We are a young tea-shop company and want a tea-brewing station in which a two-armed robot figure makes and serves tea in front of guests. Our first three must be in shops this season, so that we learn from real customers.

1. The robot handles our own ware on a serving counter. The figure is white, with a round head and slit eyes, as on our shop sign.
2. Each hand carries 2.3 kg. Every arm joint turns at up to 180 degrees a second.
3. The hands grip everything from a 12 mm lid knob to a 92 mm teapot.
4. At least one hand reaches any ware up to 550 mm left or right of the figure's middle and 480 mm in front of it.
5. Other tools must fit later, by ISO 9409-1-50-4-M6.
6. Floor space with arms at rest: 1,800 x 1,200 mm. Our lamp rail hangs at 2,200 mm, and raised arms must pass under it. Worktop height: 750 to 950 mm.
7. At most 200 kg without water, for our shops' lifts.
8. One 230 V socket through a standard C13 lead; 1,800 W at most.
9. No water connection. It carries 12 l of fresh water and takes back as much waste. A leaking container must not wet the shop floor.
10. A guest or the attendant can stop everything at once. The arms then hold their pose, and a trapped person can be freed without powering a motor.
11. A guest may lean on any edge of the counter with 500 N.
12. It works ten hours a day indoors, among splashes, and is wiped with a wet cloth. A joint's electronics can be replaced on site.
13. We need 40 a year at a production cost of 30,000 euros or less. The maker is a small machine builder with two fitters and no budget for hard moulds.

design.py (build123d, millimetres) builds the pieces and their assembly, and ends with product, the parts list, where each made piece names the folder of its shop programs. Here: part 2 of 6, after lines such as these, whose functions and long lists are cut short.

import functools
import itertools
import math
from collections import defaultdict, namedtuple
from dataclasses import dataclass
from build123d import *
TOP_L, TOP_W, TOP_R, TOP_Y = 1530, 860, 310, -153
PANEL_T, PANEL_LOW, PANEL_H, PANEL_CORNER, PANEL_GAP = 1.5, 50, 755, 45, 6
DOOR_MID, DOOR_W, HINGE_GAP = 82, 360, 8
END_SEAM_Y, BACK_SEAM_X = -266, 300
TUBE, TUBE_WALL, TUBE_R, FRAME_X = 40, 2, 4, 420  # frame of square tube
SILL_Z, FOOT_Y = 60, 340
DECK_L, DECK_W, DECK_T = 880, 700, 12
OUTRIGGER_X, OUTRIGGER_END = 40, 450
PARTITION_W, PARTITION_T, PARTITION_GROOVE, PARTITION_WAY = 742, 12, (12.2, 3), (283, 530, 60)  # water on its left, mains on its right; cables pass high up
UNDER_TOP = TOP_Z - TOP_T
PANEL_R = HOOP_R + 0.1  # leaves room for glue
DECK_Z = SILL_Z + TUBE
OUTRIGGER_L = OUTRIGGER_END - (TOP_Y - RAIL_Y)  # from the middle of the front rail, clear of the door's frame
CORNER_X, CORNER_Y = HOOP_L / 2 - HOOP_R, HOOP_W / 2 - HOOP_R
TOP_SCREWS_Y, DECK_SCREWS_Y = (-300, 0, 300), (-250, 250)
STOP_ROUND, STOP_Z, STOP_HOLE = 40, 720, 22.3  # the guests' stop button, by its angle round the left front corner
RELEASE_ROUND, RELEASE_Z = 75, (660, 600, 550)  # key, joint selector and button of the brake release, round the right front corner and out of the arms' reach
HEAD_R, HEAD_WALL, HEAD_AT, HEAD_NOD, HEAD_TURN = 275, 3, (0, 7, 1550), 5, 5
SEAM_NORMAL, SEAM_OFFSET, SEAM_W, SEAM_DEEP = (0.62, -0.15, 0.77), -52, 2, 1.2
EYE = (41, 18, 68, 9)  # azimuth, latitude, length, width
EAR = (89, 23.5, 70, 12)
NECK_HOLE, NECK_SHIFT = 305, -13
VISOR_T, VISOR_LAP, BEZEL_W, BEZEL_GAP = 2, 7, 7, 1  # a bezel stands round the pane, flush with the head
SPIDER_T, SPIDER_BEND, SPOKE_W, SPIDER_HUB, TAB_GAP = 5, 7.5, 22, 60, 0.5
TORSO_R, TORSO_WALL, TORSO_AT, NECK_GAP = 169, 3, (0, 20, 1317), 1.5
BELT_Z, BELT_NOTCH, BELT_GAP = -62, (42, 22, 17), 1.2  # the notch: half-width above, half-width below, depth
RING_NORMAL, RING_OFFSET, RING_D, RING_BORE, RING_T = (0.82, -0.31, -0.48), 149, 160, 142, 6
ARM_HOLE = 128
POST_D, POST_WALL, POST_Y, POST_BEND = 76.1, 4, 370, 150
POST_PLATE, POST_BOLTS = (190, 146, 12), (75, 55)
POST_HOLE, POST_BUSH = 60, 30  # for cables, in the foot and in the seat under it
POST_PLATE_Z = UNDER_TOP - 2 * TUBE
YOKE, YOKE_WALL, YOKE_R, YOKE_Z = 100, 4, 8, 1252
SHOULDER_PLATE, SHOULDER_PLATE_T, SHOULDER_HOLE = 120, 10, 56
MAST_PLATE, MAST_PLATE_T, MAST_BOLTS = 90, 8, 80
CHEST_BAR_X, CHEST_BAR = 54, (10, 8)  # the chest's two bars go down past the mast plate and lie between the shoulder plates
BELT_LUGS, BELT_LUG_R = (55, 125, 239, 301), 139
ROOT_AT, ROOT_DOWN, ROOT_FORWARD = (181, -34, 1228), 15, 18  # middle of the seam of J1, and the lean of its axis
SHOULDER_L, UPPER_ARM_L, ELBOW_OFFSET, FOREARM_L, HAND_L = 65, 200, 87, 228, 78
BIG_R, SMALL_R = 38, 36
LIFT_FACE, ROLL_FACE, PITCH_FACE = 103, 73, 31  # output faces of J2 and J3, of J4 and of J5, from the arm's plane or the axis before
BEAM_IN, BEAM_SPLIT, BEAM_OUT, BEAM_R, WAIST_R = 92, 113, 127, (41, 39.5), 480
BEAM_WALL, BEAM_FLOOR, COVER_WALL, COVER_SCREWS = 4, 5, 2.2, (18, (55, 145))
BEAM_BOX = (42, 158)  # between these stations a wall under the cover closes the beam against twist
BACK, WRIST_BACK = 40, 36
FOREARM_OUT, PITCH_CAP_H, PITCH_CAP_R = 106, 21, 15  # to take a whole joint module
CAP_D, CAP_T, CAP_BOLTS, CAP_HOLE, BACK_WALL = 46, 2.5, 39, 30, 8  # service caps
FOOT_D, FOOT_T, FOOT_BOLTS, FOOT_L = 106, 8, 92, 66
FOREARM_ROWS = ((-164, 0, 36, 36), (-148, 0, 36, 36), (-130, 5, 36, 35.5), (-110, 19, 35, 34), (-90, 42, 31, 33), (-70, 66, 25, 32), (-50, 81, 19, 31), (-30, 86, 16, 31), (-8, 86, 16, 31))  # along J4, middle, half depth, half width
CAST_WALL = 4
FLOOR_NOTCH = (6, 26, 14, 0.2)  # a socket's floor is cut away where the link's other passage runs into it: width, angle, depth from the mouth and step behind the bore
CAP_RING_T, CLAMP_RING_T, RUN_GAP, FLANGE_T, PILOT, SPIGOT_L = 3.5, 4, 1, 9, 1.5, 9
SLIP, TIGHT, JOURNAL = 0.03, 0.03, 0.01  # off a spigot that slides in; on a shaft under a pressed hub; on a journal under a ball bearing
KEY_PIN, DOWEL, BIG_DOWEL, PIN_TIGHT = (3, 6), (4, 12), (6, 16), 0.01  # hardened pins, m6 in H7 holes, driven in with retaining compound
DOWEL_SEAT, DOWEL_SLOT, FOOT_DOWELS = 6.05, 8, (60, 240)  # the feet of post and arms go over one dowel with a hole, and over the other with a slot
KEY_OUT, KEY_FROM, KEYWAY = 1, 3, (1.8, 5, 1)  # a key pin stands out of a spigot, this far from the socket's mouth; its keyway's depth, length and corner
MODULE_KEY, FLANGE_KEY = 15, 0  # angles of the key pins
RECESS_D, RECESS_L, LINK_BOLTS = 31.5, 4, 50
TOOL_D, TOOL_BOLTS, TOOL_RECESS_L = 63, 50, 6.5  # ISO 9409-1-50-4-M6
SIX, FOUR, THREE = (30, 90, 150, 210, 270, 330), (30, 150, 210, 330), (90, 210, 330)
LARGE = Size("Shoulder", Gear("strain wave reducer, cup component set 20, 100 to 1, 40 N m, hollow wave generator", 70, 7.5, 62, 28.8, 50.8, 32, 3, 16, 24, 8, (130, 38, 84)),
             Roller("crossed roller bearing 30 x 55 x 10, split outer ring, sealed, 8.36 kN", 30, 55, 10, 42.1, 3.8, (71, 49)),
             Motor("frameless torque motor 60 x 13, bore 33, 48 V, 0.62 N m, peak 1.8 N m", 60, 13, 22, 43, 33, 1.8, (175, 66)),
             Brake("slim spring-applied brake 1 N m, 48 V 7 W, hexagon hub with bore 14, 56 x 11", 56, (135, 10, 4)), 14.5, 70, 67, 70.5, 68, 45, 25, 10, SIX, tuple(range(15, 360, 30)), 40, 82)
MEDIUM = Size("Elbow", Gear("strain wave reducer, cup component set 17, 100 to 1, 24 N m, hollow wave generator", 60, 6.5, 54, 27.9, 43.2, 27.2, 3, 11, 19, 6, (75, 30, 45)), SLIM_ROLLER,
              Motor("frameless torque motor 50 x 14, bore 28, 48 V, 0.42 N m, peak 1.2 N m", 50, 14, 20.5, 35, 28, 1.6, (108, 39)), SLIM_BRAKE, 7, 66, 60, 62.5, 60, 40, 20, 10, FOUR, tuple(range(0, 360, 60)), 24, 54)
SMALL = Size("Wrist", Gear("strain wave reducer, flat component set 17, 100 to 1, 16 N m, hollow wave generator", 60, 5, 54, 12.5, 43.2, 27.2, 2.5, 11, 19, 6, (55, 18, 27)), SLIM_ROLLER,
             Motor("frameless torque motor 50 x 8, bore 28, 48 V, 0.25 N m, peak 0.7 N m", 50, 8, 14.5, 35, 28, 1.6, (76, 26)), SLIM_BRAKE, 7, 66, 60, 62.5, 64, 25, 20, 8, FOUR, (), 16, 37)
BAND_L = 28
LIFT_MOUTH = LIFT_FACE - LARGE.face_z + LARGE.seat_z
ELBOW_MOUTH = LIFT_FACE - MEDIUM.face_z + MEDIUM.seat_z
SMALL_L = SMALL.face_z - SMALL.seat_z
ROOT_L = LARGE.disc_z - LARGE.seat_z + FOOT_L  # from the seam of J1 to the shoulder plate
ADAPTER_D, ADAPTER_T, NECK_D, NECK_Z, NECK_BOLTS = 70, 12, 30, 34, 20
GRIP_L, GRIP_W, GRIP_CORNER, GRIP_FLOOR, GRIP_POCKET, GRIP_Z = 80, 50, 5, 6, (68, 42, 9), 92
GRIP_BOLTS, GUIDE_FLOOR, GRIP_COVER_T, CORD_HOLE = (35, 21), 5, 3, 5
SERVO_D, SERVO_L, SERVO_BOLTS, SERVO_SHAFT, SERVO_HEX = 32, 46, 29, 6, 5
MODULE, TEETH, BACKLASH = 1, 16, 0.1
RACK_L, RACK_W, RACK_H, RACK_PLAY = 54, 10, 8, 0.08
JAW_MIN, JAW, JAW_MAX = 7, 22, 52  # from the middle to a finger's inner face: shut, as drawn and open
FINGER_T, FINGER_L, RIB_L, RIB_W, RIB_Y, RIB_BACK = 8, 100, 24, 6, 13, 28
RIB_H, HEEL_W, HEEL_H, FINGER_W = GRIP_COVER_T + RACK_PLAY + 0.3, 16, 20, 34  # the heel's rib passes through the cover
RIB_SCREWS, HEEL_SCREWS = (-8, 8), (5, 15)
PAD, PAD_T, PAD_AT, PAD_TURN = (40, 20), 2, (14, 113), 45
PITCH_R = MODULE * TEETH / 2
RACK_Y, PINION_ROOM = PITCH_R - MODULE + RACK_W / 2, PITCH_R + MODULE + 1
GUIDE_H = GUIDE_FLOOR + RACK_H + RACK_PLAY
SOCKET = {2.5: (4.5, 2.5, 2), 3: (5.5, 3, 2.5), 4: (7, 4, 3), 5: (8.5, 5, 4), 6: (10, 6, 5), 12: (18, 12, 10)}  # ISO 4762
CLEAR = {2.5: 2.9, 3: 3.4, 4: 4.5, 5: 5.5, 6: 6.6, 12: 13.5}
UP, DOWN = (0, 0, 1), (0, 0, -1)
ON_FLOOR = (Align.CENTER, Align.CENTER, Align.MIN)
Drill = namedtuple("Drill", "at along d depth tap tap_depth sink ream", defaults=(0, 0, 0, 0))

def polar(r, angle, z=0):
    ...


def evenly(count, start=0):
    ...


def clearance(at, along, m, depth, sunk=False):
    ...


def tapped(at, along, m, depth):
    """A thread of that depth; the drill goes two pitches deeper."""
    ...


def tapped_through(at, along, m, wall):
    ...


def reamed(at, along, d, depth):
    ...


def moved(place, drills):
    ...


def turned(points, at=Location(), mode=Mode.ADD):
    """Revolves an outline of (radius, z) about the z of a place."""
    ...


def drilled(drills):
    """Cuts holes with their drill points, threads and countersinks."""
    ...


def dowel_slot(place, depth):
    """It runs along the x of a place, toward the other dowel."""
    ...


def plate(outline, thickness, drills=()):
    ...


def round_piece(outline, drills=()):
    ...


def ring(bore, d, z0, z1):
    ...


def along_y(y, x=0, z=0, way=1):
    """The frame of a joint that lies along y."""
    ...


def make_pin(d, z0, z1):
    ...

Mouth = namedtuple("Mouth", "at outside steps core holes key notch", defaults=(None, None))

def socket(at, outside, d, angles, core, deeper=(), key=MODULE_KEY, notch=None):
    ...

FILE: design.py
def cap_seat(at):
    return Mouth(at, CAP_D, ((CAP_D, CAP_T),), CAP_HOLE, [tapped_through(polar(CAP_BOLTS / 2, a, -CAP_T), DOWN, 2.5, BACK_WALL - CAP_T) for a in THREE])


def keyway(mouth):
    deep, length, corner = KEYWAY
    with BuildSketch(Plane(mouth.at * Rot(0, 0, mouth.key) * Pos(mouth.steps[0][0] / 2, 0))) as section:
        RectangleRounded(2 * deep, KEY_PIN[0] + 2 * SLIP, corner)
    extrude(section.sketch, -length, mode=Mode.SUBTRACT)


def floor_notch(mouth):
    (width, angle, depth, step), bore = FLOOR_NOTCH, mouth.steps[0][0]
    with BuildSketch(Plane(mouth.at)) as section:
        with BuildLine():
            middle = CenterArc((0, 0), (bore - width) / 2 + step, mouth.notch - angle / 2, angle)
        SlotArc(middle, width)
    extrude(section.sketch, -depth, mode=Mode.SUBTRACT)


def bored(mouths):
    for m in mouths:
        if m.steps:
            floors = [0, *(-depth for _, depth in m.steps)]
            side = [p for (d, _), a, b in zip(m.steps, floors, floors[1:]) for p in ((d / 2, a), (d / 2, b))]
            turned([(0, 0), (side[0][0] + 0.3, 0), (side[0][0], -0.3), *side[1:], (0, floors[-1])], m.at, Mode.SUBTRACT)
        if m.holes:
            drilled(moved(m.at, m.holes))
        if m.key is not None:
            keyway(m)
        if m.notch is not None:
            floor_notch(m)


def barrel(at, radii, z0, z1, edge):
    """A joint's barrel along the z of a place: radii at its back and at its mouth, and a round edge at the back."""
    with BuildPart() as part:
        turned([(0, z0), (radii[0], z0), (radii[1], z1), (0, z1)])
        fillet(part.edges().filter_by(GeomType.CIRCLE).sort_by(Axis.Z)[0], edge)
    return at * part.part


def blended(a, b, radius):
    """Two bodies joined with a fillet where they meet."""
    with BuildPart() as part:
        add([a, b])
        fillet(new_edges(a, b, combined=part.part).filter_by(GeomType.BSPLINE), radius)
    return part.part


def cast_link(skin, room, mouths):
    with BuildPart() as link:
        add(skin)
        add(room, mode=Mode.SUBTRACT)
        bored(mouths)
    return link.part


FLIP = Rot(180, 0, 0)
SHOULDER_MOUTHS = (socket(along_y(LIFT_MOUTH), 2 * BIG_R, LARGE.spigot, SIX, 66, ((LARGE.sleeve + 1.5, LARGE.seat_z - LARGE.brake_z + 2.5),)),
                   socket(Pos(0, 0, -SHOULDER_L) * Rot(0, 0, 90) * FLIP, 2 * BIG_R, LARGE.flange, SIX, 64, key=FLANGE_KEY), cap_seat(along_y(-BACK, way=-1)))


@functools.cache
def shoulder_skin():
    foot = round_piece([(0, -SHOULDER_L), (BIG_R, -SHOULDER_L), (BIG_R, 14 - SHOULDER_L), (BIG_R - 3, 0), (0, 0)])
    return blended(barrel(along_y(0), (BIG_R, BIG_R), -BACK, LIFT_MOUTH, BIG_R - CAP_D / 2 - 1), foot, 5)


@functools.cache
def shoulder_room():
    with BuildPart() as room:
        add(barrel(along_y(0), (33, 33), BACK_WALL - BACK, LIFT_MOUTH, 9))
        turned([(0, -SHOULDER_L), (32, -SHOULDER_L), (32, 16 - SHOULDER_L), (30, 0), (0, 0)])
        turned([(0, -BACK), (CAP_HOLE / 2, -BACK), (CAP_HOLE / 2, 0), (0, 0)], along_y(0))
    return room.part


def make_shoulder_link():
    return cast_link(shoulder_skin(), shoulder_room(), SHOULDER_MOUTHS)


UPPER_ARM_ENDS = ((LARGE, 0, LIFT_MOUTH + BAND_L + RUN_GAP, 39, LARGE.nose + 1), (MEDIUM, UPPER_ARM_L, ELBOW_MOUTH + RUN_GAP, 37.2, MEDIUM.spigot + 1.2))
UPPER_ARM_MOUTHS = tuple(Mouth(along_y(y, z=z, way=-1), 2 * r, ((bore, LIFT_FACE - FLANGE_T - y), (s.flange, LIFT_FACE - y)), s.flange - 4,
                               [clearance(polar(LINK_BOLTS / 2, 90 - a, y - LIFT_FACE), DOWN, 4, BEAM_FLOOR + 4) for a in s.link_angles]
                               + [reamed(polar(LINK_BOLTS / 2, 90 - s.link_dowel, y - LIFT_FACE), DOWN, DOWEL[0], BEAM_FLOOR + 4)]) for s, z, y, r, bore in UPPER_ARM_ENDS)
COVER_BOSSES = [(s * COVER_SCREWS[0], z) for s in (-1, 1) for z in COVER_SCREWS[1]]
COVER_THREADS = [tapped((x, BEAM_SPLIT, z), (0, -1, 0), 3, 8) for x, z in COVER_BOSSES]


def beam_outline(y, inset=0):
    """The upper arm seen along its joints' axes: two round ends, and a waist between them."""
    near, far = (r + WAIST_R for r in BEAM_R)
    along = (near ** 2 - far ** 2 + UPPER_ARM_L ** 2) / (2 * UPPER_ARM_L)
    centre, ends = Vector(along, math.sqrt(near ** 2 - along ** 2)), (Vector(0, 0), Vector(UPPER_ARM_L, 0))
    a, b = (end + (centre - end).normalized() * (r - inset) for end, r in zip(ends, BEAM_R))
    with BuildSketch(Plane(along_y(y))) as outline:
        with BuildLine():
            ThreePointArc(a, (inset - BEAM_R[0], 0), (a.X, -a.Y))
            ThreePointArc(b, (UPPER_ARM_L + BEAM_R[1] - inset, 0), (b.X, -b.Y))
            for s in (-1, 1):
                ThreePointArc((a.X, s * a.Y), (along, s * (centre.Y - WAIST_R - inset)), (b.X, s * b.Y))
        make_face()
    return outline.sketch


def beam(y0, y1, inset, edge, taper=1.5):
    """A length of the upper arm's outline from y0, with draft, and a round edge at y1."""
    with BuildPart() as part:
        extrude(beam_outline(y0, inset), y1 - y0, taper=taper)
        fillet(part.edges().group_by(Axis.Y)[0 if y1 < y0 else -1], edge)
    return part.part


def gusset(inset):
    """The sweep from the elbow's barrel into the beam."""
    rows = ((58, 0, 33), (67, 3, 32.5), (76, 8, 32), (84, 17, 31), (90, 29, 29.5), (95, 43, 27.5), (100, 60, 25))  # y, its reach toward the shoulder, half width
    with BuildPart() as part:
        for y, reach, wide in rows:
            with BuildSketch(Plane(along_y(y + inset, z=UPPER_ARM_L - reach / 2))):
                Ellipse(35.5 + reach / 2 - 1.4 * inset, wide - inset)
        loft()
    return part.part


@functools.cache
def upper_arm_skin():
    with BuildPart() as skin:
        add(beam(BEAM_SPLIT, BEAM_IN, 0, 13))
        for _, z, y, r, _ in UPPER_ARM_ENDS:
            turned([(0, y), (r, y), (r + (LIFT_FACE - y) / 50, LIFT_FACE), (0, LIFT_FACE)], along_y(0, z=z))
        add(gusset(0))
    return skin.part


@functools.cache
def upper_arm_room():
    with BuildPart() as room:
        add([beam(BEAM_SPLIT, BEAM_IN + BEAM_WALL, BEAM_WALL, 9), gusset(BEAM_WALL)])
        for s, z, y, r, _ in UPPER_ARM_ENDS:  # the walls and floors round the output flanges stay
            turned([(0, y - 1), (r + 0.5, y - 1), (r + 0.5, LIFT_FACE + BEAM_FLOOR), (0, LIFT_FACE + BEAM_FLOOR)], along_y(0, z=z), Mode.SUBTRACT)
            turned([(0, y), (s.flange / 2 - 2, y), (s.flange / 2 - 2, LIFT_FACE - 2), (15, LIFT_FACE - 2), (15, BEAM_SPLIT), (0, BEAM_SPLIT)], along_y(0, z=z))
        for x, z in COVER_BOSSES:
            with BuildSketch(Plane(along_y(BEAM_SPLIT, x + math.copysign(7, x), z))):
                SlotOverall(23, 9, rotation=90)
            extrude(amount=BEAM_IN - BEAM_SPLIT, mode=Mode.SUBTRACT)
        with Locations((0, BEAM_SPLIT, BEAM_BOX[0])):
            Box(2 * BEAM_R[0], 2 * BEAM_WALL, BEAM_BOX[1] - BEAM_BOX[0], align=ON_FLOOR, mode=Mode.SUBTRACT)
    return room.part


def make_upper_arm():
    with BuildPart() as link:
        add(cast_link(upper_arm_skin(), upper_arm_room(), UPPER_ARM_MOUTHS))
        drilled(COVER_THREADS)
    return link.part


def make_upper_arm_cover():
    height = BEAM_OUT - BEAM_SPLIT
    with BuildPart() as cover:
        add(beam(BEAM_SPLIT, BEAM_OUT, 0, height - 0.8, 0))
        add(beam(BEAM_SPLIT, BEAM_OUT - COVER_WALL, COVER_WALL, height - 0.8 - COVER_WALL, 0), mode=Mode.SUBTRACT)
        with BuildSketch(Plane(along_y(BEAM_SPLIT))):  # bosses
            with Locations(*[(z, x) for x, z in COVER_BOSSES]):
                Circle(4.5)
        extrude(amount=height - 1.4)
        drilled([clearance((x, BEAM_OUT, z), (0, -1, 0), 3, height + 1, sunk=True) for x, z in COVER_BOSSES])
    return cover.part


ROLL_AT = Pos(-ELBOW_OFFSET, 0, 0) * Rot(0, 0, 90)
ROLL_MOUTH = ROLL_FACE - SMALL_L
ELBOW_MOUTHS = (socket(along_y(ELBOW_MOUTH), 74.4, MEDIUM.spigot, FOUR, 62), socket(ROLL_AT * Pos(0, 0, ROLL_MOUTH), 2 * SMALL_R, SMALL.spigot, FOUR, 62, notch=270), cap_seat(along_y(-BACK, way=-1)))
BRIDGE = Rot(0, -90, 0)


@functools.cache
def elbow_skin():
    with BuildPart() as pivot:  # widest at the parting, y = 0
        turned([(0, -BACK), (BIG_R - 0.7, -BACK), (BIG_R + 0.1, 0), (BIG_R - 0.9, ELBOW_MOUTH), (0, ELBOW_MOUTH)], along_y(0))
        fillet(pivot.edges().filter_by(GeomType.CIRCLE).sort_by(Axis.Y)[0], 13)
    with BuildPart() as bridge:
        turned([(0, 0), (33, 0), (31, ELBOW_OFFSET), (0, ELBOW_OFFSET)], BRIDGE)
    return blended(blended(barrel(ROLL_AT, (SMALL_R, SMALL_R), -BACK, ROLL_MOUTH, 26), bridge.part, 4), pivot.part, 5)


@functools.cache
def elbow_room():
    with BuildPart() as room:
        turned([(0, -BACK), (CAP_HOLE / 2, -BACK), (CAP_HOLE / 2, BACK_WALL - BACK), (33.5, BACK_WALL - BACK, 8), (33.5, ELBOW_MOUTH - 18), (31, ELBOW_MOUTH - 12), (31, ELBOW_MOUTH), (0, ELBOW_MOUTH)], along_y(0))
        turned([(0, 0), (28.5, 0), (26.5, ELBOW_OFFSET), (0, ELBOW_OFFSET)], BRIDGE)
        add(barrel(ROLL_AT, (32, 31), CAST_WALL - BACK, ROLL_MOUTH, 22))
    return room.part


def make_elbow_link():
    return cast_link(elbow_skin(), elbow_room(), ELBOW_MOUTHS)


PITCH_MOUTH = PITCH_FACE + SMALL_L
PITCH_CAP_BOLTS = 67.4
FOREARM_MOUTHS = (socket(along_y(PITCH_MOUTH, way=-1), 2 * SMALL_R, SMALL.spigot, FOUR, 62), socket(Pos(0, 0, FOREARM_ROWS[0][0]) * Rot(0, 0, 90) * FLIP, 2 * SMALL_R, SMALL.flange, FOUR, 60, key=FLANGE_KEY),
                  Mouth(along_y(FOREARM_OUT), 2 * SMALL_R, (), 62, [tapped(polar(PITCH_CAP_BOLTS / 2, a), DOWN, 2.5, 6) for a in evenly(3)]))


def forearm_rows(wall, count=20):
    """The rows at even steps, on a smooth curve through the given ones; with a wall, those of the room inside."""
    rows, out = FOREARM_ROWS, []
    rates = [[(v - u) / (b[0] - a[0]) for u, v in zip(a, b)] for a, b in zip(rows, rows[1:])]
    slopes = [rates[0], *([2 * p * q / (p + q) if p * q > 0 else 0 for p, q in zip(a, b)] for a, b in zip(rates, rates[1:])), rates[-1]]
    for i in range(count):
        z = rows[0][0] + (rows[-1][0] - rows[0][0]) * i / (count - 1)
        k = min(sum(r[0] <= z for r in rows), len(rows) - 1) - 1
        h = rows[k + 1][0] - rows[k][0]
        t = (z - rows[k][0]) / h
        _, y, deep, wide = ((1 + 2 * t) * (1 - t) ** 2 * a + t * (1 - t) ** 2 * h * p + t * t * (3 - 2 * t) * b + t * t * (t - 1) * h * q for a, b, p, q in zip(rows[k], rows[k + 1], slopes[k], slopes[k + 1]))
        thick = wall * (1.5 if i < 2 else 1)  # more metal round the socket
        out.append((z, y, deep - thick * math.hypot(1, (1 - t) * slopes[k][1] + t * slopes[k + 1][1]), wide - thick))
    return out


def forearm_sweep(wall):
    circle = Edge.make_circle(1).to_splines()
    return Solid.make_loft([Wire([circle.transform_geometry(Matrix([[wide, 0, 0, 0], [0, deep, 0, y], [0, 0, 1, z], [0, 0, 0, 1]]))]) for z, y, deep, wide in forearm_rows(wall)])


@functools.cache
def forearm_skin():
    with BuildPart() as skin:
        add(forearm_sweep(0))
        turned([(0, PITCH_MOUTH), (SMALL_R, PITCH_MOUTH), (SMALL_R, FOREARM_OUT), (0, FOREARM_OUT)], along_y(0))
    return skin.part


@functools.cache
def forearm_room():
    with BuildPart() as room:
        add(forearm_sweep(CAST_WALL))
        turned([(0, PITCH_MOUTH), (31, PITCH_MOUTH), (31, FOREARM_OUT), (0, FOREARM_OUT)], along_y(0))
    return room.part


def make_forearm():
    return cast_link(forearm_skin(), forearm_room(), FOREARM_MOUTHS)


def make_pitch_cap():
    with BuildPart() as cap:
        add(barrel(FLIP, (SMALL_R, SMALL_R), -PITCH_CAP_H, 0, PITCH_CAP_R))
        add(barrel(FLIP, (30.5, 30.5), 2 - PITCH_CAP_H, 0, 6), mode=Mode.SUBTRACT)
        for a in evenly(3):  # notches for the screws' heads
            with BuildSketch(Plane(Pos(0, 0, 2) * Rot(0, 0, a))):
                with Locations((PITCH_CAP_BOLTS / 2 + 2, 0)):
                    SlotOverall(9, 5)
            extrude(amount=PITCH_CAP_H, mode=Mode.SUBTRACT)
        drilled([clearance(polar(PITCH_CAP_BOLTS / 2, a, 2), DOWN, 2.5, 3) for a in evenly(3)])
    return cap.part


WRIST_MOUTHS = (socket(Pos(0, 0, HAND_L - SMALL_L), 2 * SMALL_R, SMALL.spigot, FOUR, 62, notch=90),
                socket(along_y(PITCH_FACE + FLANGE_T) * Rot(0, 0, 90), 2 * SMALL_R, SMALL.flange, FOUR, 58, key=FLANGE_KEY), cap_seat(Pos(0, 0, -WRIST_BACK - 2) * FLIP))


@functools.cache
def wrist_skin():
    with BuildPart() as skin:
        add(barrel(Location(), (SMALL_R, SMALL_R), -WRIST_BACK - 2, HAND_L - SMALL_L, SMALL_R - CAP_D / 2 - 1))
        turned([(0, 0), (SMALL_R - 3, 0), (SMALL_R, PITCH_FACE - 3), (SMALL_R, PITCH_FACE + FLANGE_T), (0, PITCH_FACE + FLANGE_T)], along_y(0))
    return skin.part


@functools.cache
def wrist_room():
    with BuildPart() as room:
        turned([(0, -WRIST_BACK - 2), (CAP_HOLE / 2, -WRIST_BACK - 2), (CAP_HOLE / 2, BACK_WALL - WRIST_BACK - 2), (31, BACK_WALL - WRIST_BACK - 2, 5), (31, HAND_L - SMALL_L), (0, HAND_L - SMALL_L)])
        turned([(0, 0), (27, 0), (29, PITCH_FACE - 3), (29, PITCH_FACE + FLANGE_T), (0, PITCH_FACE + FLANGE_T)], along_y(0))
    return room.part


def make_wrist_link():
    return cast_link(wrist_skin(), wrist_room(), WRIST_MOUTHS)


def make_service_cap():
    return round_piece([(0, -CAP_T), (CAP_D / 2 - 0.3, -CAP_T), (CAP_D / 2 - 0.3, 0), (CAP_HOLE / 2, 0), (0, 0.8)], [clearance(polar(CAP_BOLTS / 2, a), DOWN, 2.5, CAP_T + 1, sunk=True) for a in THREE])


ARM_FOOT_OUTLINE = [(LARGE.spigot / 2, 0, 0.3), (BIG_R, 0, 0.4), (BIG_R, FOOT_T - FOOT_L), (FOOT_D / 2, FOOT_T - FOOT_L, 0.5), (FOOT_D / 2, -FOOT_L, 0.5), (LARGE.sleeve / 2 + 0.75, -FOOT_L, 0.5),
                    (LARGE.sleeve / 2 + 0.75, -SPIGOT_L), (LARGE.spigot / 2, -SPIGOT_L)]
ARM_FOOT_MOUTH = socket(Location(), 2 * BIG_R, LARGE.spigot, SIX, 0)
ARM_FOOT_DOWEL = Drill(polar(FOOT_BOLTS / 2, FOOT_DOWELS[0], FOOT_T - FOOT_L), DOWN, 5.8, FOOT_T + 1, ream=DOWEL_SEAT)
ARM_FOOT_SLOT = Rot(0, 0, FOOT_DOWELS[1]) * Pos(FOOT_BOLTS / 2, 0, -FOOT_L)
ARM_FOOT_HOLES = ARM_FOOT_MOUTH.holes + [ARM_FOOT_DOWEL] + [clearance(polar(FOOT_BOLTS / 2, a, FOOT_T - FOOT_L), DOWN, 6, FOOT_T + 1) for a in evenly(4, 45)]


def make_arm_foot():
    with BuildPart() as foot:
        turned(ARM_FOOT_OUTLINE)
        drilled(ARM_FOOT_HOLES)
        keyway(ARM_FOOT_MOUTH)
        dowel_slot(ARM_FOOT_SLOT, FOOT_T)
    return foot.part


# ======== Grippers ========

ADAPTER_OUTLINE = [(11, 1 - RECESS_L, 0.5), ((RECESS_D - SLIP) / 2, 1 - RECESS_L, 0.4), ((RECESS_D - SLIP) / 2, 0), (ADAPTER_D / 2, 0, 0.5), (ADAPTER_D / 2, ADAPTER_T, 1), (NECK_D / 2, ADAPTER_T),
                   (NECK_D / 2, NECK_Z, 0.4), (5 - SLIP / 2, NECK_Z), (5 - SLIP / 2, NECK_Z + 3, 0.4), (0, NECK_Z + 3), (0, ADAPTER_T - 2), (11, ADAPTER_T - 2)]  # fits ISO 9409-1-50-4-M6
NECK_KEY = reamed((NECK_BOLTS / 2, 0, NECK_Z), DOWN, KEY_PIN[0], KEY_PIN[1] / 2 + 0.5)
ADAPTER_HOLES = ([clearance(polar(TOOL_BOLTS / 2, a, ADAPTER_T), DOWN, 6, ADAPTER_T + 1, sunk=True) for a in evenly(4, 45)] + [Drill(polar(TOOL_BOLTS / 2, 0), UP, 6.05, 7)]
                 + [tapped(polar(NECK_BOLTS / 2, a, NECK_Z), DOWN, 4, 9) for a in evenly(4, 45)] + [NECK_KEY, Drill((0, -ADAPTER_D / 2, ADAPTER_T / 2), (0, 1, 0), CORD_HOLE, ADAPTER_D / 2 - 9)])
GRIP_CORNERS = [(x * GRIP_BOLTS[0], y * GRIP_BOLTS[1]) for x in (-1, 1) for y in (-1, 1)]
GRIP_HEIGHT = GRIP_Z - NECK_Z
GRIP_BODY_HOLES = ([tapped((x, y, GRIP_HEIGHT), DOWN, 3, 10) for x, y in GRIP_CORNERS] + [clearance(polar(NECK_BOLTS / 2, a), UP, 4, GRIP_FLOOR + 1) for a in evenly(4, 45)]
                   + [reamed((0, 0, 0), UP, 10, GRIP_FLOOR + 1), reamed((NECK_BOLTS / 2, 0, 0), UP, KEY_PIN[0], GRIP_FLOOR + 1), Drill((0, -GRIP_W / 2, GRIP_FLOOR + 4), (0, 1, 0), CORD_HOLE, 7)])
GUIDE_HOLES = ([clearance((x, y, GUIDE_H), DOWN, 3, GUIDE_H + 1) for x, y in GRIP_CORNERS] + [clearance((x * SERVO_BOLTS / 2, 0, GUIDE_H), DOWN, 3, GUIDE_H + 1, sunk=True) for x in (-1, 1)]
               + [Drill((0, 0, GUIDE_FLOOR), DOWN, 11.8, GUIDE_FLOOR + 1, ream=12)])
RIB_X = JAW - RIB_BACK
RACK_FROM = JAW - (JAW_MIN + JAW_MAX + RACK_L) / 2  # at half stroke the rack is centred on the pinion
RACK_HOLES = [tapped_through((RIB_X + x, RIB_Y, RACK_H), DOWN, 3, RACK_H) for x in RIB_SCREWS]
HEEL_TOP, HEEL_Y = RIB_H + HEEL_H, (FINGER_W - HEEL_W) / 2
FINGER_HOLES = [clearance((JAW + FINGER_T, HEEL_Y, RIB_H + z), (-1, 0, 0), 4, FINGER_T + 1) for z in HEEL_SCREWS]
HEEL_HOLES = [clearance((RIB_X + x, RIB_Y, HEEL_TOP), DOWN, 3, HEEL_TOP + 1) for x in RIB_SCREWS] + [tapped((JAW, HEEL_Y, RIB_H + z), (-1, 0, 0), 4, 10) for z in HEEL_SCREWS]


def make_gripper_adapter():
    return round_piece(ADAPTER_OUTLINE, ADAPTER_HOLES)


def make_gripper_body():
    with BuildPart() as body:
        with BuildSketch():
            RectangleRounded(GRIP_L, GRIP_W, GRIP_CORNER)
        extrude(amount=GRIP_HEIGHT)
        with BuildSketch(Plane.XY.offset(GRIP_FLOOR)):
            RectangleRounded(*GRIP_POCKET)
        extrude(amount=GRIP_HEIGHT, mode=Mode.SUBTRACT)
        drilled(GRIP_BODY_HOLES)
    return body.part


def make_rack_guide():
    with BuildPart() as guide:
        with BuildSketch():
            RectangleRounded(GRIP_L, GRIP_W, GRIP_CORNER)
        extrude(amount=GUIDE_H)
        with BuildSketch(Plane.XY.offset(GUIDE_FLOOR)):
            with GridLocations(0, 2 * RACK_Y, 1, 2):
                Rectangle(GRIP_L, RACK_W + RACK_PLAY)
            Circle(PINION_ROOM)
        extrude(amount=GUIDE_H, mode=Mode.SUBTRACT)
        drilled(GUIDE_HOLES)
    return guide.part


def gripper_cover_outline():
    with BuildSketch() as outline:
        RectangleRounded(GRIP_L, GRIP_W, GRIP_CORNER)
        with Locations(*[(s * ((JAW_MIN + JAW_MAX) / 2 - RIB_BACK), s * RIB_Y) for s in (-1, 1)]):  # the slots' ends stop the fingers
            Rectangle(JAW_MAX - JAW_MIN + RIB_L, RIB_W + 0.6, mode=Mode.SUBTRACT)
        with Locations(*GRIP_CORNERS):
            Circle(CLEAR[3] / 2, mode=Mode.SUBTRACT)
    return outline.sketch


def make_gripper_cover():
    return plate(gripper_cover_outline(), GRIP_COVER_T)


def make_pinion():
    base, tip, root = PITCH_R * math.cos(math.radians(20)), PITCH_R + MODULE, PITCH_R - 1.25 * MODULE
    involute = lambda r: math.degrees(math.sqrt(r * r - base * base) / base - math.acos(base / r))
    half = lambda r: math.degrees((math.pi * MODULE / 2 - BACKLASH) / 2 / PITCH_R) + involute(PITCH_R) - involute(r)
    radii = [base + (tip - base) * k / 4 for k in range(5)]
    with BuildPart() as pinion:
        with BuildSketch():
            with BuildLine():
                for a in evenly(TEETH):
                    for way in (-1, 1):
                        Line(polar(root, a + way * half(base)), polar(base, a + way * half(base)))
                        Spline([polar(r, a + way * half(r)) for r in radii])
                    ThreePointArc(polar(tip, a - half(tip)), polar(tip, a), polar(tip, a + half(tip)))
                    ThreePointArc(polar(root, a + half(base)), polar(root, a + 180 / TEETH), polar(root, a + 360 / TEETH - half(base)))
            make_face()
            RegularPolygon(SERVO_HEX / 2, 6, major_radius=False, mode=Mode.SUBTRACT)
        extrude(amount=RACK_H - 1)
    return pinion.part


def make_rack():
    tip, pitch, slope = PITCH_R - MODULE, math.pi * MODULE, math.tan(math.radians(20))
    with BuildPart() as rack:
        with BuildSketch():
            with Locations((RACK_FROM + RACK_L / 2, RACK_Y)):
                Rectangle(RACK_L, RACK_W)
            with Locations(*[(k * pitch, 0) for k in range(math.floor(RACK_FROM / pitch), math.ceil((RACK_FROM + RACK_L) / pitch) + 1)]):
                wide, narrow = pitch / 4 + MODULE * slope, pitch / 4 - 1.25 * MODULE * slope
                Polygon((-wide, tip), (wide, tip), (narrow, tip + 2.25 * MODULE), (-narrow, tip + 2.25 * MODULE), align=None, mode=Mode.SUBTRACT)
        extrude(amount=RACK_H)
        drilled(RACK_HOLES)
    return rack.part

def finger_outline(hand):
    """A long blade with a window and a cranked paddle; hand is the side, along y, to which the paddle points. The other finger's heel passes beside its root."""
    half, root = FINGER_W / 2, (FINGER_W / 2 - HEEL_W, HEEL_TOP + SOCKET[3][1] + 1)
    with BuildSketch() as outline:
        Polygon((root[0], RIB_H), (half, RIB_H), (half, root[1]), (10, FINGER_L), (-10, FINGER_L), (-half, root[1]), root, align=None)
        fillet(outline.vertices().filter_by(lambda v: v.X < half and abs(v.Y - root[1]) < 1), 3)
        with Locations(Pos(hand * PAD_AT[0], PAD_AT[1]) * Rot(0, 0, hand * PAD_TURN)):
            SlotOverall(PAD[0] + 24, PAD[1] + 6)
        with Locations((0, FINGER_L * 0.58)):
            SlotOverall(38, 8, rotation=90, mode=Mode.SUBTRACT)
    return outline.sketch


def make_finger(hand):
    return plate(Plane.YZ.offset(JAW) * finger_outline(hand), FINGER_T, FINGER_HOLES)


def make_finger_heel():
    with BuildPart() as heel:
        with Locations((RIB_X, RIB_Y, 0)):
            Box(RIB_L, RIB_W, RIB_H, align=ON_FLOOR)
        with Locations((JAW, HEEL_Y, RIB_H)):
            Box(RIB_BACK + RIB_L / 2, HEEL_W, HEEL_H, align=(Align.MAX, Align.CENTER, Align.MIN))
        drilled(HEEL_HOLES)
    return heel.part


def pad_outline():
    with BuildSketch() as outline:
        RectangleRounded(*PAD, 6)
    return outline.sketch


def make_finger_pad():
    return plate(pad_outline(), PAD_T)


SERVO_THREADS = [(x * SERVO_BOLTS / 2, 0) for x in (-1, 1)]


def make_servo_case():
    with BuildPart() as case:
        turned([(0, -SERVO_L), (SERVO_D / 2, -SERVO_L, 1), (SERVO_D / 2, -6), (0, -6)])
        with BuildSketch():
            RectangleRounded(SERVO_D + 4, SERVO_D, 8)
        extrude(amount=-8)
        Cylinder(5.98, 2, align=ON_FLOOR)
        Cylinder(SERVO_SHAFT / 2 + 0.06, 12, mode=Mode.SUBTRACT)
        with Locations(*SERVO_THREADS):
            Cylinder(1.5, 15.6, mode=Mode.SUBTRACT)
    return case.part


def make_servo_shaft():
    with BuildPart() as shaft:
        add(make_pin(SERVO_SHAFT, -5.9, GUIDE_FLOOR + 0.5))
        with BuildSketch():
            RegularPolygon(SERVO_HEX / 2 - 0.02, 6, major_radius=False)
        extrude(amount=GUIDE_FLOOR + RACK_H - 0.5)
    return shaft.part


# ======== Figure ========

HEAD = Pos(HEAD_AT) * Rot(0, 0, HEAD_TURN) * Rot(HEAD_NOD, 0, 0)
TORSO = Pos(TORSO_AT)
INNER_R = HEAD_R - HEAD_WALL
TAB_LEAN, TAB_L = 4.4, 22
CROWN_TABS, BOWL_TABS, CAMERA_TAB = (90, 200, 340), (45, 135, 225, 315), 270
CAMERA_R, CAMERA_Z, CAMERA_D, CAMERA_L, CAMERA_SCREWS = 215, -45, 50, 40, (-32, 32)
SPEAKER_Y, SPEAKER_SCREWS = 120, (-31, 31)
VISOR_W, VISOR_H, VISOR_TIP = 276, 113, 7
SEAMS = [Plane(Vector(s * SEAM_NORMAL[0], *SEAM_NORMAL[1:]).normalized() * SEAM_OFFSET, z_dir=(-s * SEAM_NORMAL[0], -SEAM_NORMAL[1], -SEAM_NORMAL[2])) for s in (1, -1)]
SEAM_R = math.sqrt(HEAD_R ** 2 - SEAM_OFFSET ** 2) - SEAM_DEEP


def on_head(azimuth, latitude):
    """The plane that touches the head there, with y up the meridian; the azimuth counts from the face."""
    out = Vector(polar(math.cos(math.radians(latitude)), azimuth - 90, math.sin(math.radians(latitude))))
    return Plane(out * HEAD_R, x_dir=polar(1, azimuth), z_dir=out)


SLITS = [(on_head(s * EYE[0], EYE[1]), EYE[2], EYE[3], 90) for s in (-1, 1)] + [(on_head(s * EAR[0], EAR[1]), EAR[2], EAR[3], 0) for s in (-1, 1)]


def shell_screws(angles, way):
    return [clearance(p.origin, -p.z_dir, 3, HEAD_WALL + 1, sunk=True) for p in (on_head(a + 90, way * TAB_LEAN) for a in angles)]


def hemisphere(radius, wall, way):
    with BuildPart() as shell:
        with BuildSketch(Plane.XZ):
            Circle(radius)
            Circle(radius - wall, mode=Mode.SUBTRACT)
            with Locations((0, way * SEAM_W / 2)):
                Rectangle(radius + 1, radius + 1, align=(Align.MIN, Align.MIN if way > 0 else Align.MAX), mode=Mode.INTERSECT)
        revolve(axis=Axis.Z)
    return shell.part


def head_half(way):
    with BuildPart() as half:
        add(hemisphere(HEAD_R, HEAD_WALL, way))
        for seam in SEAMS:
            turned([(SEAM_R, -SEAM_W / 2), (HEAD_R + 5, -SEAM_W / 2), (HEAD_R + 5, SEAM_W / 2), (SEAM_R, SEAM_W / 2)], Location(seam), Mode.SUBTRACT)
        drilled(shell_screws(CROWN_TABS if way > 0 else BOWL_TABS, way))
    return half.part


def make_head_crown():
    with BuildPart() as crown:
        add(head_half(1))
        for plane, length, width, turn in SLITS:
            with BuildSketch(plane):
                SlotOverall(length, width, rotation=turn)
            extrude(amount=-12, mode=Mode.SUBTRACT)
    return crown.part


def visor_corners(lap=0):
    slope = VISOR_H / (VISOR_W / 2)
    drop = VISOR_H + lap * math.hypot(1, slope)
    return [(-(drop + lap) / slope, lap), (0, -drop), ((drop + lap) / slope, lap)]


def visor_opening(inset=0):
    with BuildSketch() as opening:
        Polygon(*visor_corners(-inset), align=None)
        fillet(opening.vertices().sort_by(Axis.Y)[0], max(VISOR_TIP - inset, 2))
        if inset:
            fillet(opening.vertices().group_by(Axis.Y)[-1], 1.5)
    return opening.sketch


def make_head_bowl():
    with BuildPart() as bowl:
        add(head_half(-1))
        extrude(Plane.XZ * visor_opening(), HEAD_R + 1, (0, -1, 0), mode=Mode.SUBTRACT)
        with Locations((0, NECK_SHIFT, -HEAD_R)):
            Cylinder(NECK_HOLE / 2, HEAD_R, mode=Mode.SUBTRACT)
    return bowl.part


def visor_outline():
    with BuildSketch() as outline:
        Polygon(*visor_corners(VISOR_LAP), align=None)
        fillet(outline.vertices(), 4)
        with Locations((0, CAMERA_Z)):
            Circle(CAMERA_D / 2 + 1, mode=Mode.SUBTRACT)
    return outline.sketch


def make_visor():
    with BuildPart() as bezel:
        add(Rot(0, 0, 90) * hemisphere(HEAD_R, HEAD_WALL + VISOR_T / 2, 1))
        extrude(visor_opening(BEZEL_GAP) - visor_opening(BEZEL_GAP + BEZEL_W), HEAD_R + 1, UP, mode=Mode.INTERSECT)
    with BuildPart() as visor:
        add(Rot(0, 0, 90) * hemisphere(INNER_R - 0.05, VISOR_T, 1))
        extrude(visor_outline(), HEAD_R, mode=Mode.INTERSECT)
        add(bezel.part)
    return visor.part


def spokes():
    """Each spoke of the spider: its angle, the way its tab is bent, the bend's angle, the radius at which the bend begins, and the tab's length."""
    out, lean = SPIDER_BEND + SPIDER_T, math.radians(TAB_LEAN)
    reach = (INNER_R - TAB_GAP - out - (out - SPIDER_T / 2) * math.sin(lean)) / math.cos(lean)
    return ([(a, 1, 90 + TAB_LEAN, reach, TAB_L) for a in CROWN_TABS] + [(a, -1, 90 + TAB_LEAN, reach, TAB_L) for a in BOWL_TABS] + [(CAMERA_TAB, -1, 90, CAMERA_R - out, 82)])


SPIDER_HOLES = ([tapped_through(Vector(h.at) + Vector(h.along) * (HEAD_WALL + TAB_GAP), h.along, 3, SPIDER_T) for h in shell_screws(CROWN_TABS, 1) + shell_screws(BOWL_TABS, -1)]
                + [tapped_through((0, -CAMERA_R, CAMERA_Z + z), (0, 1, 0), 3, SPIDER_T) for z in CAMERA_SCREWS] + [tapped_through((0, SPEAKER_Y + y, SPIDER_T / 2), DOWN, 3, SPIDER_T) for y in SPEAKER_SCREWS])


def spider_flat(extra=lambda angle, length: 0):
    with BuildSketch() as flat:
        Circle(SPIDER_HUB)
        for a, _, angle, reach, length in spokes():
            Rectangle(reach + extra(angle, length), SPOKE_W, a, align=(Align.MIN, Align.CENTER))
        Circle(12, mode=Mode.SUBTRACT)
        with PolarLocations(MAST_BOLTS / 2, 4, 45):
            Circle(CLEAR[6] / 2, mode=Mode.SUBTRACT)
    return flat.sketch


def make_head_spider():
    with BuildPart() as spider:
        extrude(spider_flat(), SPIDER_T / 2, both=True)
        for a, way, angle, reach, length in spokes():
            root = Rot(0, 0, a) * (Plane.YZ.offset(reach) * Face.make_rect(SPOKE_W, SPIDER_T))
            hinge = Axis(polar(reach, a, way * (SPIDER_BEND + SPIDER_T / 2)), polar(1, a - way * 90))
            revolve(root, hinge, angle)
            extrude(root.rotate(hinge, angle), length)
        drilled(SPIDER_HOLES)
    return spider.part


def make_face_camera():
    with BuildPart() as camera:
        with BuildSketch():
            SlotOverall(76, 28, rotation=90)
            with Locations(*[(0, z) for z in CAMERA_SCREWS]):
                Circle(CLEAR[3] / 2, mode=Mode.SUBTRACT)
        extrude(amount=3)
        turned([(0, 0), (CAMERA_D / 2, 0), (CAMERA_D / 2, CAMERA_L + 4, 1), (20, CAMERA_L + 4), (16, CAMERA_L), (0, CAMERA_L + 3)])
    return camera.part


def make_speaker():
    with BuildPart() as speaker:
        with BuildSketch():
            SlotOverall(72, 14, rotation=90)
            with Locations(*[(0, y) for y in SPEAKER_SCREWS]):
                Circle(CLEAR[3] / 2, mode=Mode.SUBTRACT)
        extrude(amount=3)
        turned([(0, 0), (14, 0), (14, 10), (25, 18), (25, 20), (22, 20), (0, 13)])
    return speaker.part


def root_frame(side):
    """The seam of J1, with z along the axis; side is -1 for the robot's right arm."""
    return Pos(side * ROOT_AT[0], *ROOT_AT[1:]) * Rot(0, 0, -side * ROOT_FORWARD) * Rot(0, side * (90 + ROOT_DOWN), 0)


def ring_frame(side):
    """The seat of a light ring, in the torso's coordinates."""
    out = Vector(side * RING_NORMAL[0], *RING_NORMAL[1:]).normalized()
    return Location(Plane(out * RING_OFFSET, x_dir=Vector(0, 1, 0).cross(out), z_dir=out))


def torso_ball(inset):
    with BuildPart() as ball:
        Sphere(TORSO_R - inset, rotation=(0, 0, 90))
        for side in (-1, 1):
            turned([(0, -inset), (TORSO_R, -inset), (TORSO_R, 40), (0, 40)], ring_frame(side), Mode.SUBTRACT)
    return ball.part


def below_belt(shift):
    """All that lies under the torso's seam, which dips in a notch at the front."""
    (above, below, depth), z, far = BELT_NOTCH, BELT_Z + shift, TORSO_R + 10
    with BuildPart() as part:
        with Locations((0, 0, z)):
            Box(2 * far, 2 * far, far, align=(Align.CENTER, Align.CENTER, Align.MAX))
        with BuildSketch(Plane.XZ):
            Polygon((-above + shift / 2, z), (-below + shift / 2, z - depth), (below - shift / 2, z - depth), (above - shift / 2, z), align=None)
        extrude(amount=far, mode=Mode.SUBTRACT)
    return part.part


@functools.cache
def torso_shell():
    with BuildPart() as shell:
        add(torso_ball(0))
        add(torso_ball(TORSO_WALL), mode=Mode.SUBTRACT)
        for side in (-1, 1):
            turned([(0, -TORSO_WALL - 1), (ARM_HOLE / 2, -TORSO_WALL - 1), (ARM_HOLE / 2, 1), (0, 1)], ring_frame(side), Mode.SUBTRACT)
        turned([(0, 0), (POST_D / 2 + 2, 0), (POST_D / 2 + 2, TORSO_R), (0, TORSO_R)], along_y(0, z=YOKE_Z - TORSO_AT[2]), Mode.SUBTRACT)
    return shell.part


def belt_lugs(z0, z1):
    with BuildPart() as lugs:
        with BuildSketch(Plane.XY.offset(z0)):
            with Locations(*[Rot(0, 0, a) * Pos(BELT_LUG_R + 14, 0) for a in BELT_LUGS]):
                SlotOverall(40, 12)
        extrude(amount=z1 - z0)
        add(torso_ball(TORSO_WALL / 2), mode=Mode.INTERSECT)
    return lugs.part


CHEST_SCREWS = [(x * CHEST_BAR_X, y * 25) for x in (-1, 1) for y in (-1, 1)]
YOKE_TOP = YOKE_Z + YOKE / 2
BELLY_CAMERA_D = 26


def make_chest():
    bar_z = YOKE_TOP - TORSO_AT[2]
    with BuildPart() as bars:  # they lie on the yoke
        with Locations(*[(x * CHEST_BAR_X, 0, bar_z) for x in (-1, 1)]):
            Box(CHEST_BAR[0], 2 * TORSO_R, CHEST_BAR[1], align=ON_FLOOR)
        add(torso_ball(TORSO_WALL / 2), mode=Mode.INTERSECT)
    with BuildPart() as chest:
        add(torso_shell())
        add(below_belt(BELT_GAP / 2), mode=Mode.SUBTRACT)
        with Locations(Vector(HEAD_AT) - Vector(TORSO_AT)):
            Sphere(HEAD_R + NECK_GAP, mode=Mode.SUBTRACT)
        add([bars.part, belt_lugs(BELT_Z, BELT_Z + 5)])
        drilled([clearance((x, y - TORSO_AT[1], bar_z), UP, 4, CHEST_BAR[1] + 1) for x, y in CHEST_SCREWS] + [Drill(polar(BELT_LUG_R, a, BELT_Z), UP, 4, 6) for a in BELT_LUGS])
    return chest.part


def make_belly():
    with BuildPart() as belly:
        add(torso_shell())
        add(below_belt(-BELT_GAP / 2), mode=Mode.INTERSECT)
        add(belt_lugs(BELT_Z - 14, BELT_Z))
        turned([(0, -TORSO_R - 1), (22, -TORSO_R - 1), (22, 2 - TORSO_R), (0, 2 - TORSO_R)], mode=Mode.SUBTRACT)
        turned([(0, 2 - TORSO_R), (21, 2 - TORSO_R), (21, 7 - TORSO_R), (0, 7 - TORSO_R)])
        drilled([Drill(polar(BELT_LUG_R, a, BELT_Z), DOWN, 2.8, 10) for a in BELT_LUGS] + [Drill((0, 0, -TORSO_R), UP, BELLY_CAMERA_D + 0.3, 8)])
    return belly.part


def make_belly_camera():
    return round_piece([(0, -13), (12, -12), (20, -6), (20, 0), (BELLY_CAMERA_D / 2, 0), (BELLY_CAMERA_D / 2, 16), (0, 16)])


FAIRING_SCREW_Z, FAIRING_SCREWS, INSERT_D = -9, (0, 110), 5  # set screws in brass inserts bear on the nose of J1


def fairing_holes(side):
    return [Drill(polar(LARGE.nose / 2 + 12, 90 + side * (a - 90), FAIRING_SCREW_Z), polar(-1, 90 + side * (a - 90)), INSERT_D, 14) for a in FAIRING_SCREWS]


def fairing_cone(wall):
    base = root_frame(1).inverse() * TORSO * ring_frame(1) * Pos(0, 0, RING_T)
    lean = Plane(base).z_dir
    planes = [Plane(base.position * (1 - f) - Vector(0, 0, f), x_dir=Vector(0, 1, 0).cross(way), z_dir=way) for f, way in ((0, lean), (0.5, lean + Vector(UP)), (1, Vector(UP)))]
    return Solid.make_loft([Wire.make_circle(r - wall, plane) for plane, r in zip(planes, (75, 60, 41.5))])


def make_fairing(side):
    with BuildPart() as fairing:
        add(fairing_cone(0))
        add(fairing_cone(3) - Pos(0, 0, -15) * Solid.make_cylinder(60, 20), mode=Mode.SUBTRACT)
        turned([(0, -16), (LARGE.nose / 2 + 0.25, -16), (LARGE.nose / 2 + 0.25, 0), (0, 0)], mode=Mode.SUBTRACT)
        drilled(fairing_holes(1))
    return fairing.part if side > 0 else mirror(fairing.part, Plane.YZ)


def light_ring_outline():
    with BuildSketch() as outline:
        Circle(RING_D / 2)
        Circle(RING_BORE / 2, mode=Mode.SUBTRACT)
    return outline.sketch


def make_light_ring():
    return plate(light_ring_outline(), RING_T)


def make_led_ring():
    return ring(RING_BORE - 5, RING_BORE - 0.1, 0.5, RING_T - 0.5)


def bent_tube(points, d, wall, radius):
    with BuildPart() as tube:
        with BuildLine() as path:
            FilletPolyline(points, radius=radius)
        with BuildSketch(Plane(points[0], z_dir=UP)):
            Circle(d / 2)
            Circle(d / 2 - wall, mode=Mode.SUBTRACT)
        sweep(path=path.line)
    return tube.part


POST_Z = POST_PLATE_Z + 2 * POST_PLATE[2]
POST_RISE, POST_REACH = YOKE_Z - POST_Z, POST_Y - YOKE / 2
POST_CORNERS = [(x * POST_BOLTS[0], y * POST_BOLTS[1]) for x in (-1, 1) for y in (-1, 1)]
POST_DOWELS = [reamed((x * POST_BOLTS[0], 0, POST_PLATE[2]), DOWN, BIG_DOWEL[0], POST_PLATE[2] + 1) for x in (-1, 1)]
POST_SEAT_HOLES = [tapped_through((x, y, POST_PLATE[2]), DOWN, 12, POST_PLATE[2]) for x, y in POST_CORNERS] + POST_DOWELS
POST_FOOT_DOWEL, POST_FOOT_SLOT = Drill((-POST_BOLTS[0], 0, 0), UP, 5.8, POST_PLATE[2] + 1, ream=DOWEL_SEAT), Pos(POST_BOLTS[0], 0)


def make_post():
    return bent_tube([(0, 0, 0), (0, 0, POST_RISE), (0, -POST_REACH, POST_RISE)], POST_D, POST_WALL, POST_BEND)


def pierced(length, width, corner, holes=()):
    """A rounded rectangle with holes (x, y, d)."""
    with BuildSketch() as outline:
        RectangleRounded(length, width, corner)
        for x, y, d in holes:
            with Locations((x, y)):
                Circle(d / 2, mode=Mode.SUBTRACT)
    return outline.sketch


def post_plate_outline(bolts):
    return pierced(*POST_PLATE[:2], 15, [(0, 0, POST_HOLE if bolts else POST_BUSH)] + [(x, y, CLEAR[12]) for x, y in POST_CORNERS if bolts])


def make_post_foot():
    with BuildPart() as foot:
        extrude(post_plate_outline(True), POST_PLATE[2])
        drilled([POST_FOOT_DOWEL])
        dowel_slot(POST_FOOT_SLOT, POST_PLATE[2])
    return foot.part


def make_post_seat():
    return plate(post_plate_outline(False), POST_PLATE[2], POST_SEAT_HOLES)


def square_tube(length, size=TUBE, wall=TUBE_WALL, corner=TUBE_R, drills=(), cuts=()):
    """Along x, about its middle; cuts are planes beyond which it is sawn off."""
    with BuildPart() as tube:
        with BuildSketch(Plane.YZ):
            RectangleRounded(size, size, corner)
            RectangleRounded(size - 2 * wall, size - 2 * wall, corner - wall, mode=Mode.SUBTRACT)
        extrude(amount=length / 2, both=True)
        for plane in cuts:
            split(bisect_by=plane, keep=Keep.BOTTOM)
        if drills:
            drilled(drills)
    return tube.part


def shoulder_plate_frame(side):
    return root_frame(side) * Pos(0, 0, -ROOT_L - SHOULDER_PLATE_T)


YOKE_CUTS = [Plane(Pos(0, 0, -YOKE_Z) * shoulder_plate_frame(side)) for side in (-1, 1)]
YOKE_WAYS = [Drill((0, YOKE / 2, 0), (0, -1, 0), 25, YOKE_WALL + 1), Drill((0, HEAD_AT[1], YOKE / 2), DOWN, 20, YOKE_WALL + 1), Drill((0, TORSO_AT[1], -YOKE / 2), UP, 20, YOKE_WALL + 1)]  # for cables
YOKE_HOLES = YOKE_WAYS + [tapped_through((x, y, YOKE / 2), DOWN, 4, YOKE_WALL) for x, y in CHEST_SCREWS]
SHOULDER_PLATE_DOWELS = [reamed(polar(FOOT_BOLTS / 2, a, SHOULDER_PLATE_T), DOWN, BIG_DOWEL[0], SHOULDER_PLATE_T + 1) for a in FOOT_DOWELS]
SHOULDER_PLATE_HOLES = [tapped_through(polar(FOOT_BOLTS / 2, a, SHOULDER_PLATE_T), DOWN, 6, SHOULDER_PLATE_T) for a in evenly(4, 45)] + SHOULDER_PLATE_DOWELS
MAST_PLATE_HOLES = [tapped_through(polar(MAST_BOLTS / 2, a, MAST_PLATE_T), DOWN, 6, MAST_PLATE_T) for a in evenly(4, 45)]
MAST_L = HEAD_AT[2] - (SPIDER_T / 2 + MAST_PLATE_T) / math.cos(math.radians(HEAD_NOD)) - YOKE_TOP
MAST_CUTS = [Plane((MAST_L, 0, 0), z_dir=polar(1, -HEAD_NOD)), Plane((0, 0, 0), z_dir=(-1, 0, 0))]


def make_yoke():
    return square_tube(300, YOKE, YOKE_WALL, YOKE_R, YOKE_HOLES, YOKE_CUTS)


def shoulder_plate_outline():
    return pierced(SHOULDER_PLATE, SHOULDER_PLATE, 14, [(0, 0, SHOULDER_HOLE)])


def make_shoulder_plate():
    return plate(shoulder_plate_outline(), SHOULDER_PLATE_T, SHOULDER_PLATE_HOLES)


def make_mast():
    return square_tube(2 * MAST_L + TUBE, cuts=MAST_CUTS)


def mast_plate_outline():
    return pierced(MAST_PLATE, MAST_PLATE, 10, [(0, 0, 24)])


def make_mast_plate():
    return plate(mast_plate_outline(), MAST_PLATE_T, MAST_PLATE_HOLES)


# ======== Counter ========

SILL_HOLES = [clearance((x, 0, -TUBE / 2), UP, 12, TUBE_WALL + 1) for x in (-FOOT_Y, FOOT_Y)] + [Drill((x, 0, TUBE / 2), DOWN, 3.9, TUBE_WALL + 1) for x in DECK_SCREWS_Y]
BEARER_HOLES = [clearance((x, 0, TUBE / 2), DOWN, 5, TUBE + 1) for x in TOP_SCREWS_Y]
HOOP_LEGS = (CORNER_X, 2 * CORNER_Y, CORNER_X)
FRONT_LEGS = {name: CORNER_X - side * DOOR_MID - DOOR_W - PANEL_GAP / 2 - HINGE_GAP for name, side in (("left", -1), ("right", 1))}
END_LEG = END_SEAM_Y - PANEL_GAP / 2 - (TOP_Y - CORNER_Y)
CORNER_PANELS = {"left": (FRONT_LEGS["left"], END_LEG), "right": (FRONT_LEGS["right"], END_LEG), "rear": (CORNER_X - BACK_SEAM_X - PANEL_GAP / 2, 2 * CORNER_Y - END_LEG - PANEL_GAP)}
PANEL_Z = PANEL_LOW + PANEL_H / 2
GUEST_STOP = Pos(0, 0, STOP_Z - PANEL_Z) * Rot(0, 0, -STOP_ROUND) * along_y(-PANEL_R - PANEL_T, way=-1)
RELEASE_AT = [Pos(0, 0, PANEL_Z - z) * Rot(0, 0, -RELEASE_ROUND) * along_y(-PANEL_R - PANEL_T, way=-1) * Rot(0, 0, 180) for z in RELEASE_Z]  # the right panel is drawn on its head
RELEASE_EARTH = Rot(0, 0, -RELEASE_ROUND) * along_y(-PANEL_R)
PARTITION_X, PARTITION_Z = OUTRIGGER_X + TUBE / 2, DECK_Z + DECK_T - PARTITION_GROOVE[1]
PARTITION_H = UNDER_TOP - PARTITION_Z - 2
PARTITION = Location(Plane((PARTITION_X, TOP_Y, PARTITION_Z), (0, 1, 0), (1, 0, 0)))
BOARDS = {"deck": Pos(0, TOP_Y, DECK_Z + DECK_T), "dry side": PARTITION * Pos(0, 0, PARTITION_T), "wet side": PARTITION * Rot(0, 180, 0)}
# Units in the cabinet, each with a lug at both ends: the board that it is screwed to, its middles and its size
UNITS = {"Arm supply": ("deck", [(250, -250), (250, -105)], (225, 124, 41)), "Auxiliary supply": ("deck", [(250, 25)], (159, 97, 30)), "Controller": ("deck", [(250, 160)], (190, 130, 48)),
         "Release supply": ("deck", [(250, 290)], (129, 97, 30)), "Safety contactor": ("dry side", [(-250, 300)], (85, 60, 75)), "Mains box": ("dry side", [(-270, 480)], (70, 110, 75)),
         "Water pump": ("wet side", [(-120, 440)], (120, 60, 62))}
TANK, TANKS_AT, TANK_NECK, LUG = (160, 320, 320), ((-195, -120), (-30, -120)), (60, 25), 8  # waste water on the left, fresh water beside it
PAN, PAN_AT, PAN_T, LEAK_SENSOR_AT = (400, 600, 120), (-142, 0), 2, (-110, 230)  # the pan lies under tanks, drain, pump, tap and kettle, and holds a full tank
NECK_HOSES = ((12, -4), (-12, -4))  # where the hoses from the tray and from the kettle plate stand in the waste tank's neck
LEVEL_SWITCHES = {"Full switch": (70, NECK_HOSES), "Empty switch": (325, [(0, 0)])}  # lengths of their stems, and their hose holes
UNIT_SCREWS = {board: [(x + s * (size[0] / 2 + LUG), y) for on, places, size in UNITS.values() if on == board for x, y in places for s in (-1, 1)] for board in BOARDS}
DECK_HOLES = [Drill((x, y, DECK_T), DOWN, 2.5, 9) for x, y in UNIT_SCREWS["deck"]] + [Drill((s * FRAME_X, y, DECK_T), DOWN, 5.5, DECK_T + 1) for s in (-1, 1) for y in DECK_SCREWS_Y]
PARTITION_HOLES = ([Drill((s * x, y, PARTITION_T), DOWN, 2.5, PARTITION_T + 1) for board, s in (("dry side", 1), ("wet side", -1)) for x, y in UNIT_SCREWS[board]]
                   + [Drill((y, POST_PLATE_Z - TUBE / 2 - PARTITION_Z, PARTITION_T), DOWN, 5.5, PARTITION_T + 1) for y in TOP_SCREWS_Y])
OUTRIGGER_HOLES = [Drill((TOP_Y + y - OUTRIGGER_END + OUTRIGGER_L / 2, -TUBE / 2, 0), (0, 1, 0), 3.9, TUBE_WALL + 1) for y in TOP_SCREWS_Y]
TRAY_PINS = ((-380, 0), (380, 0))
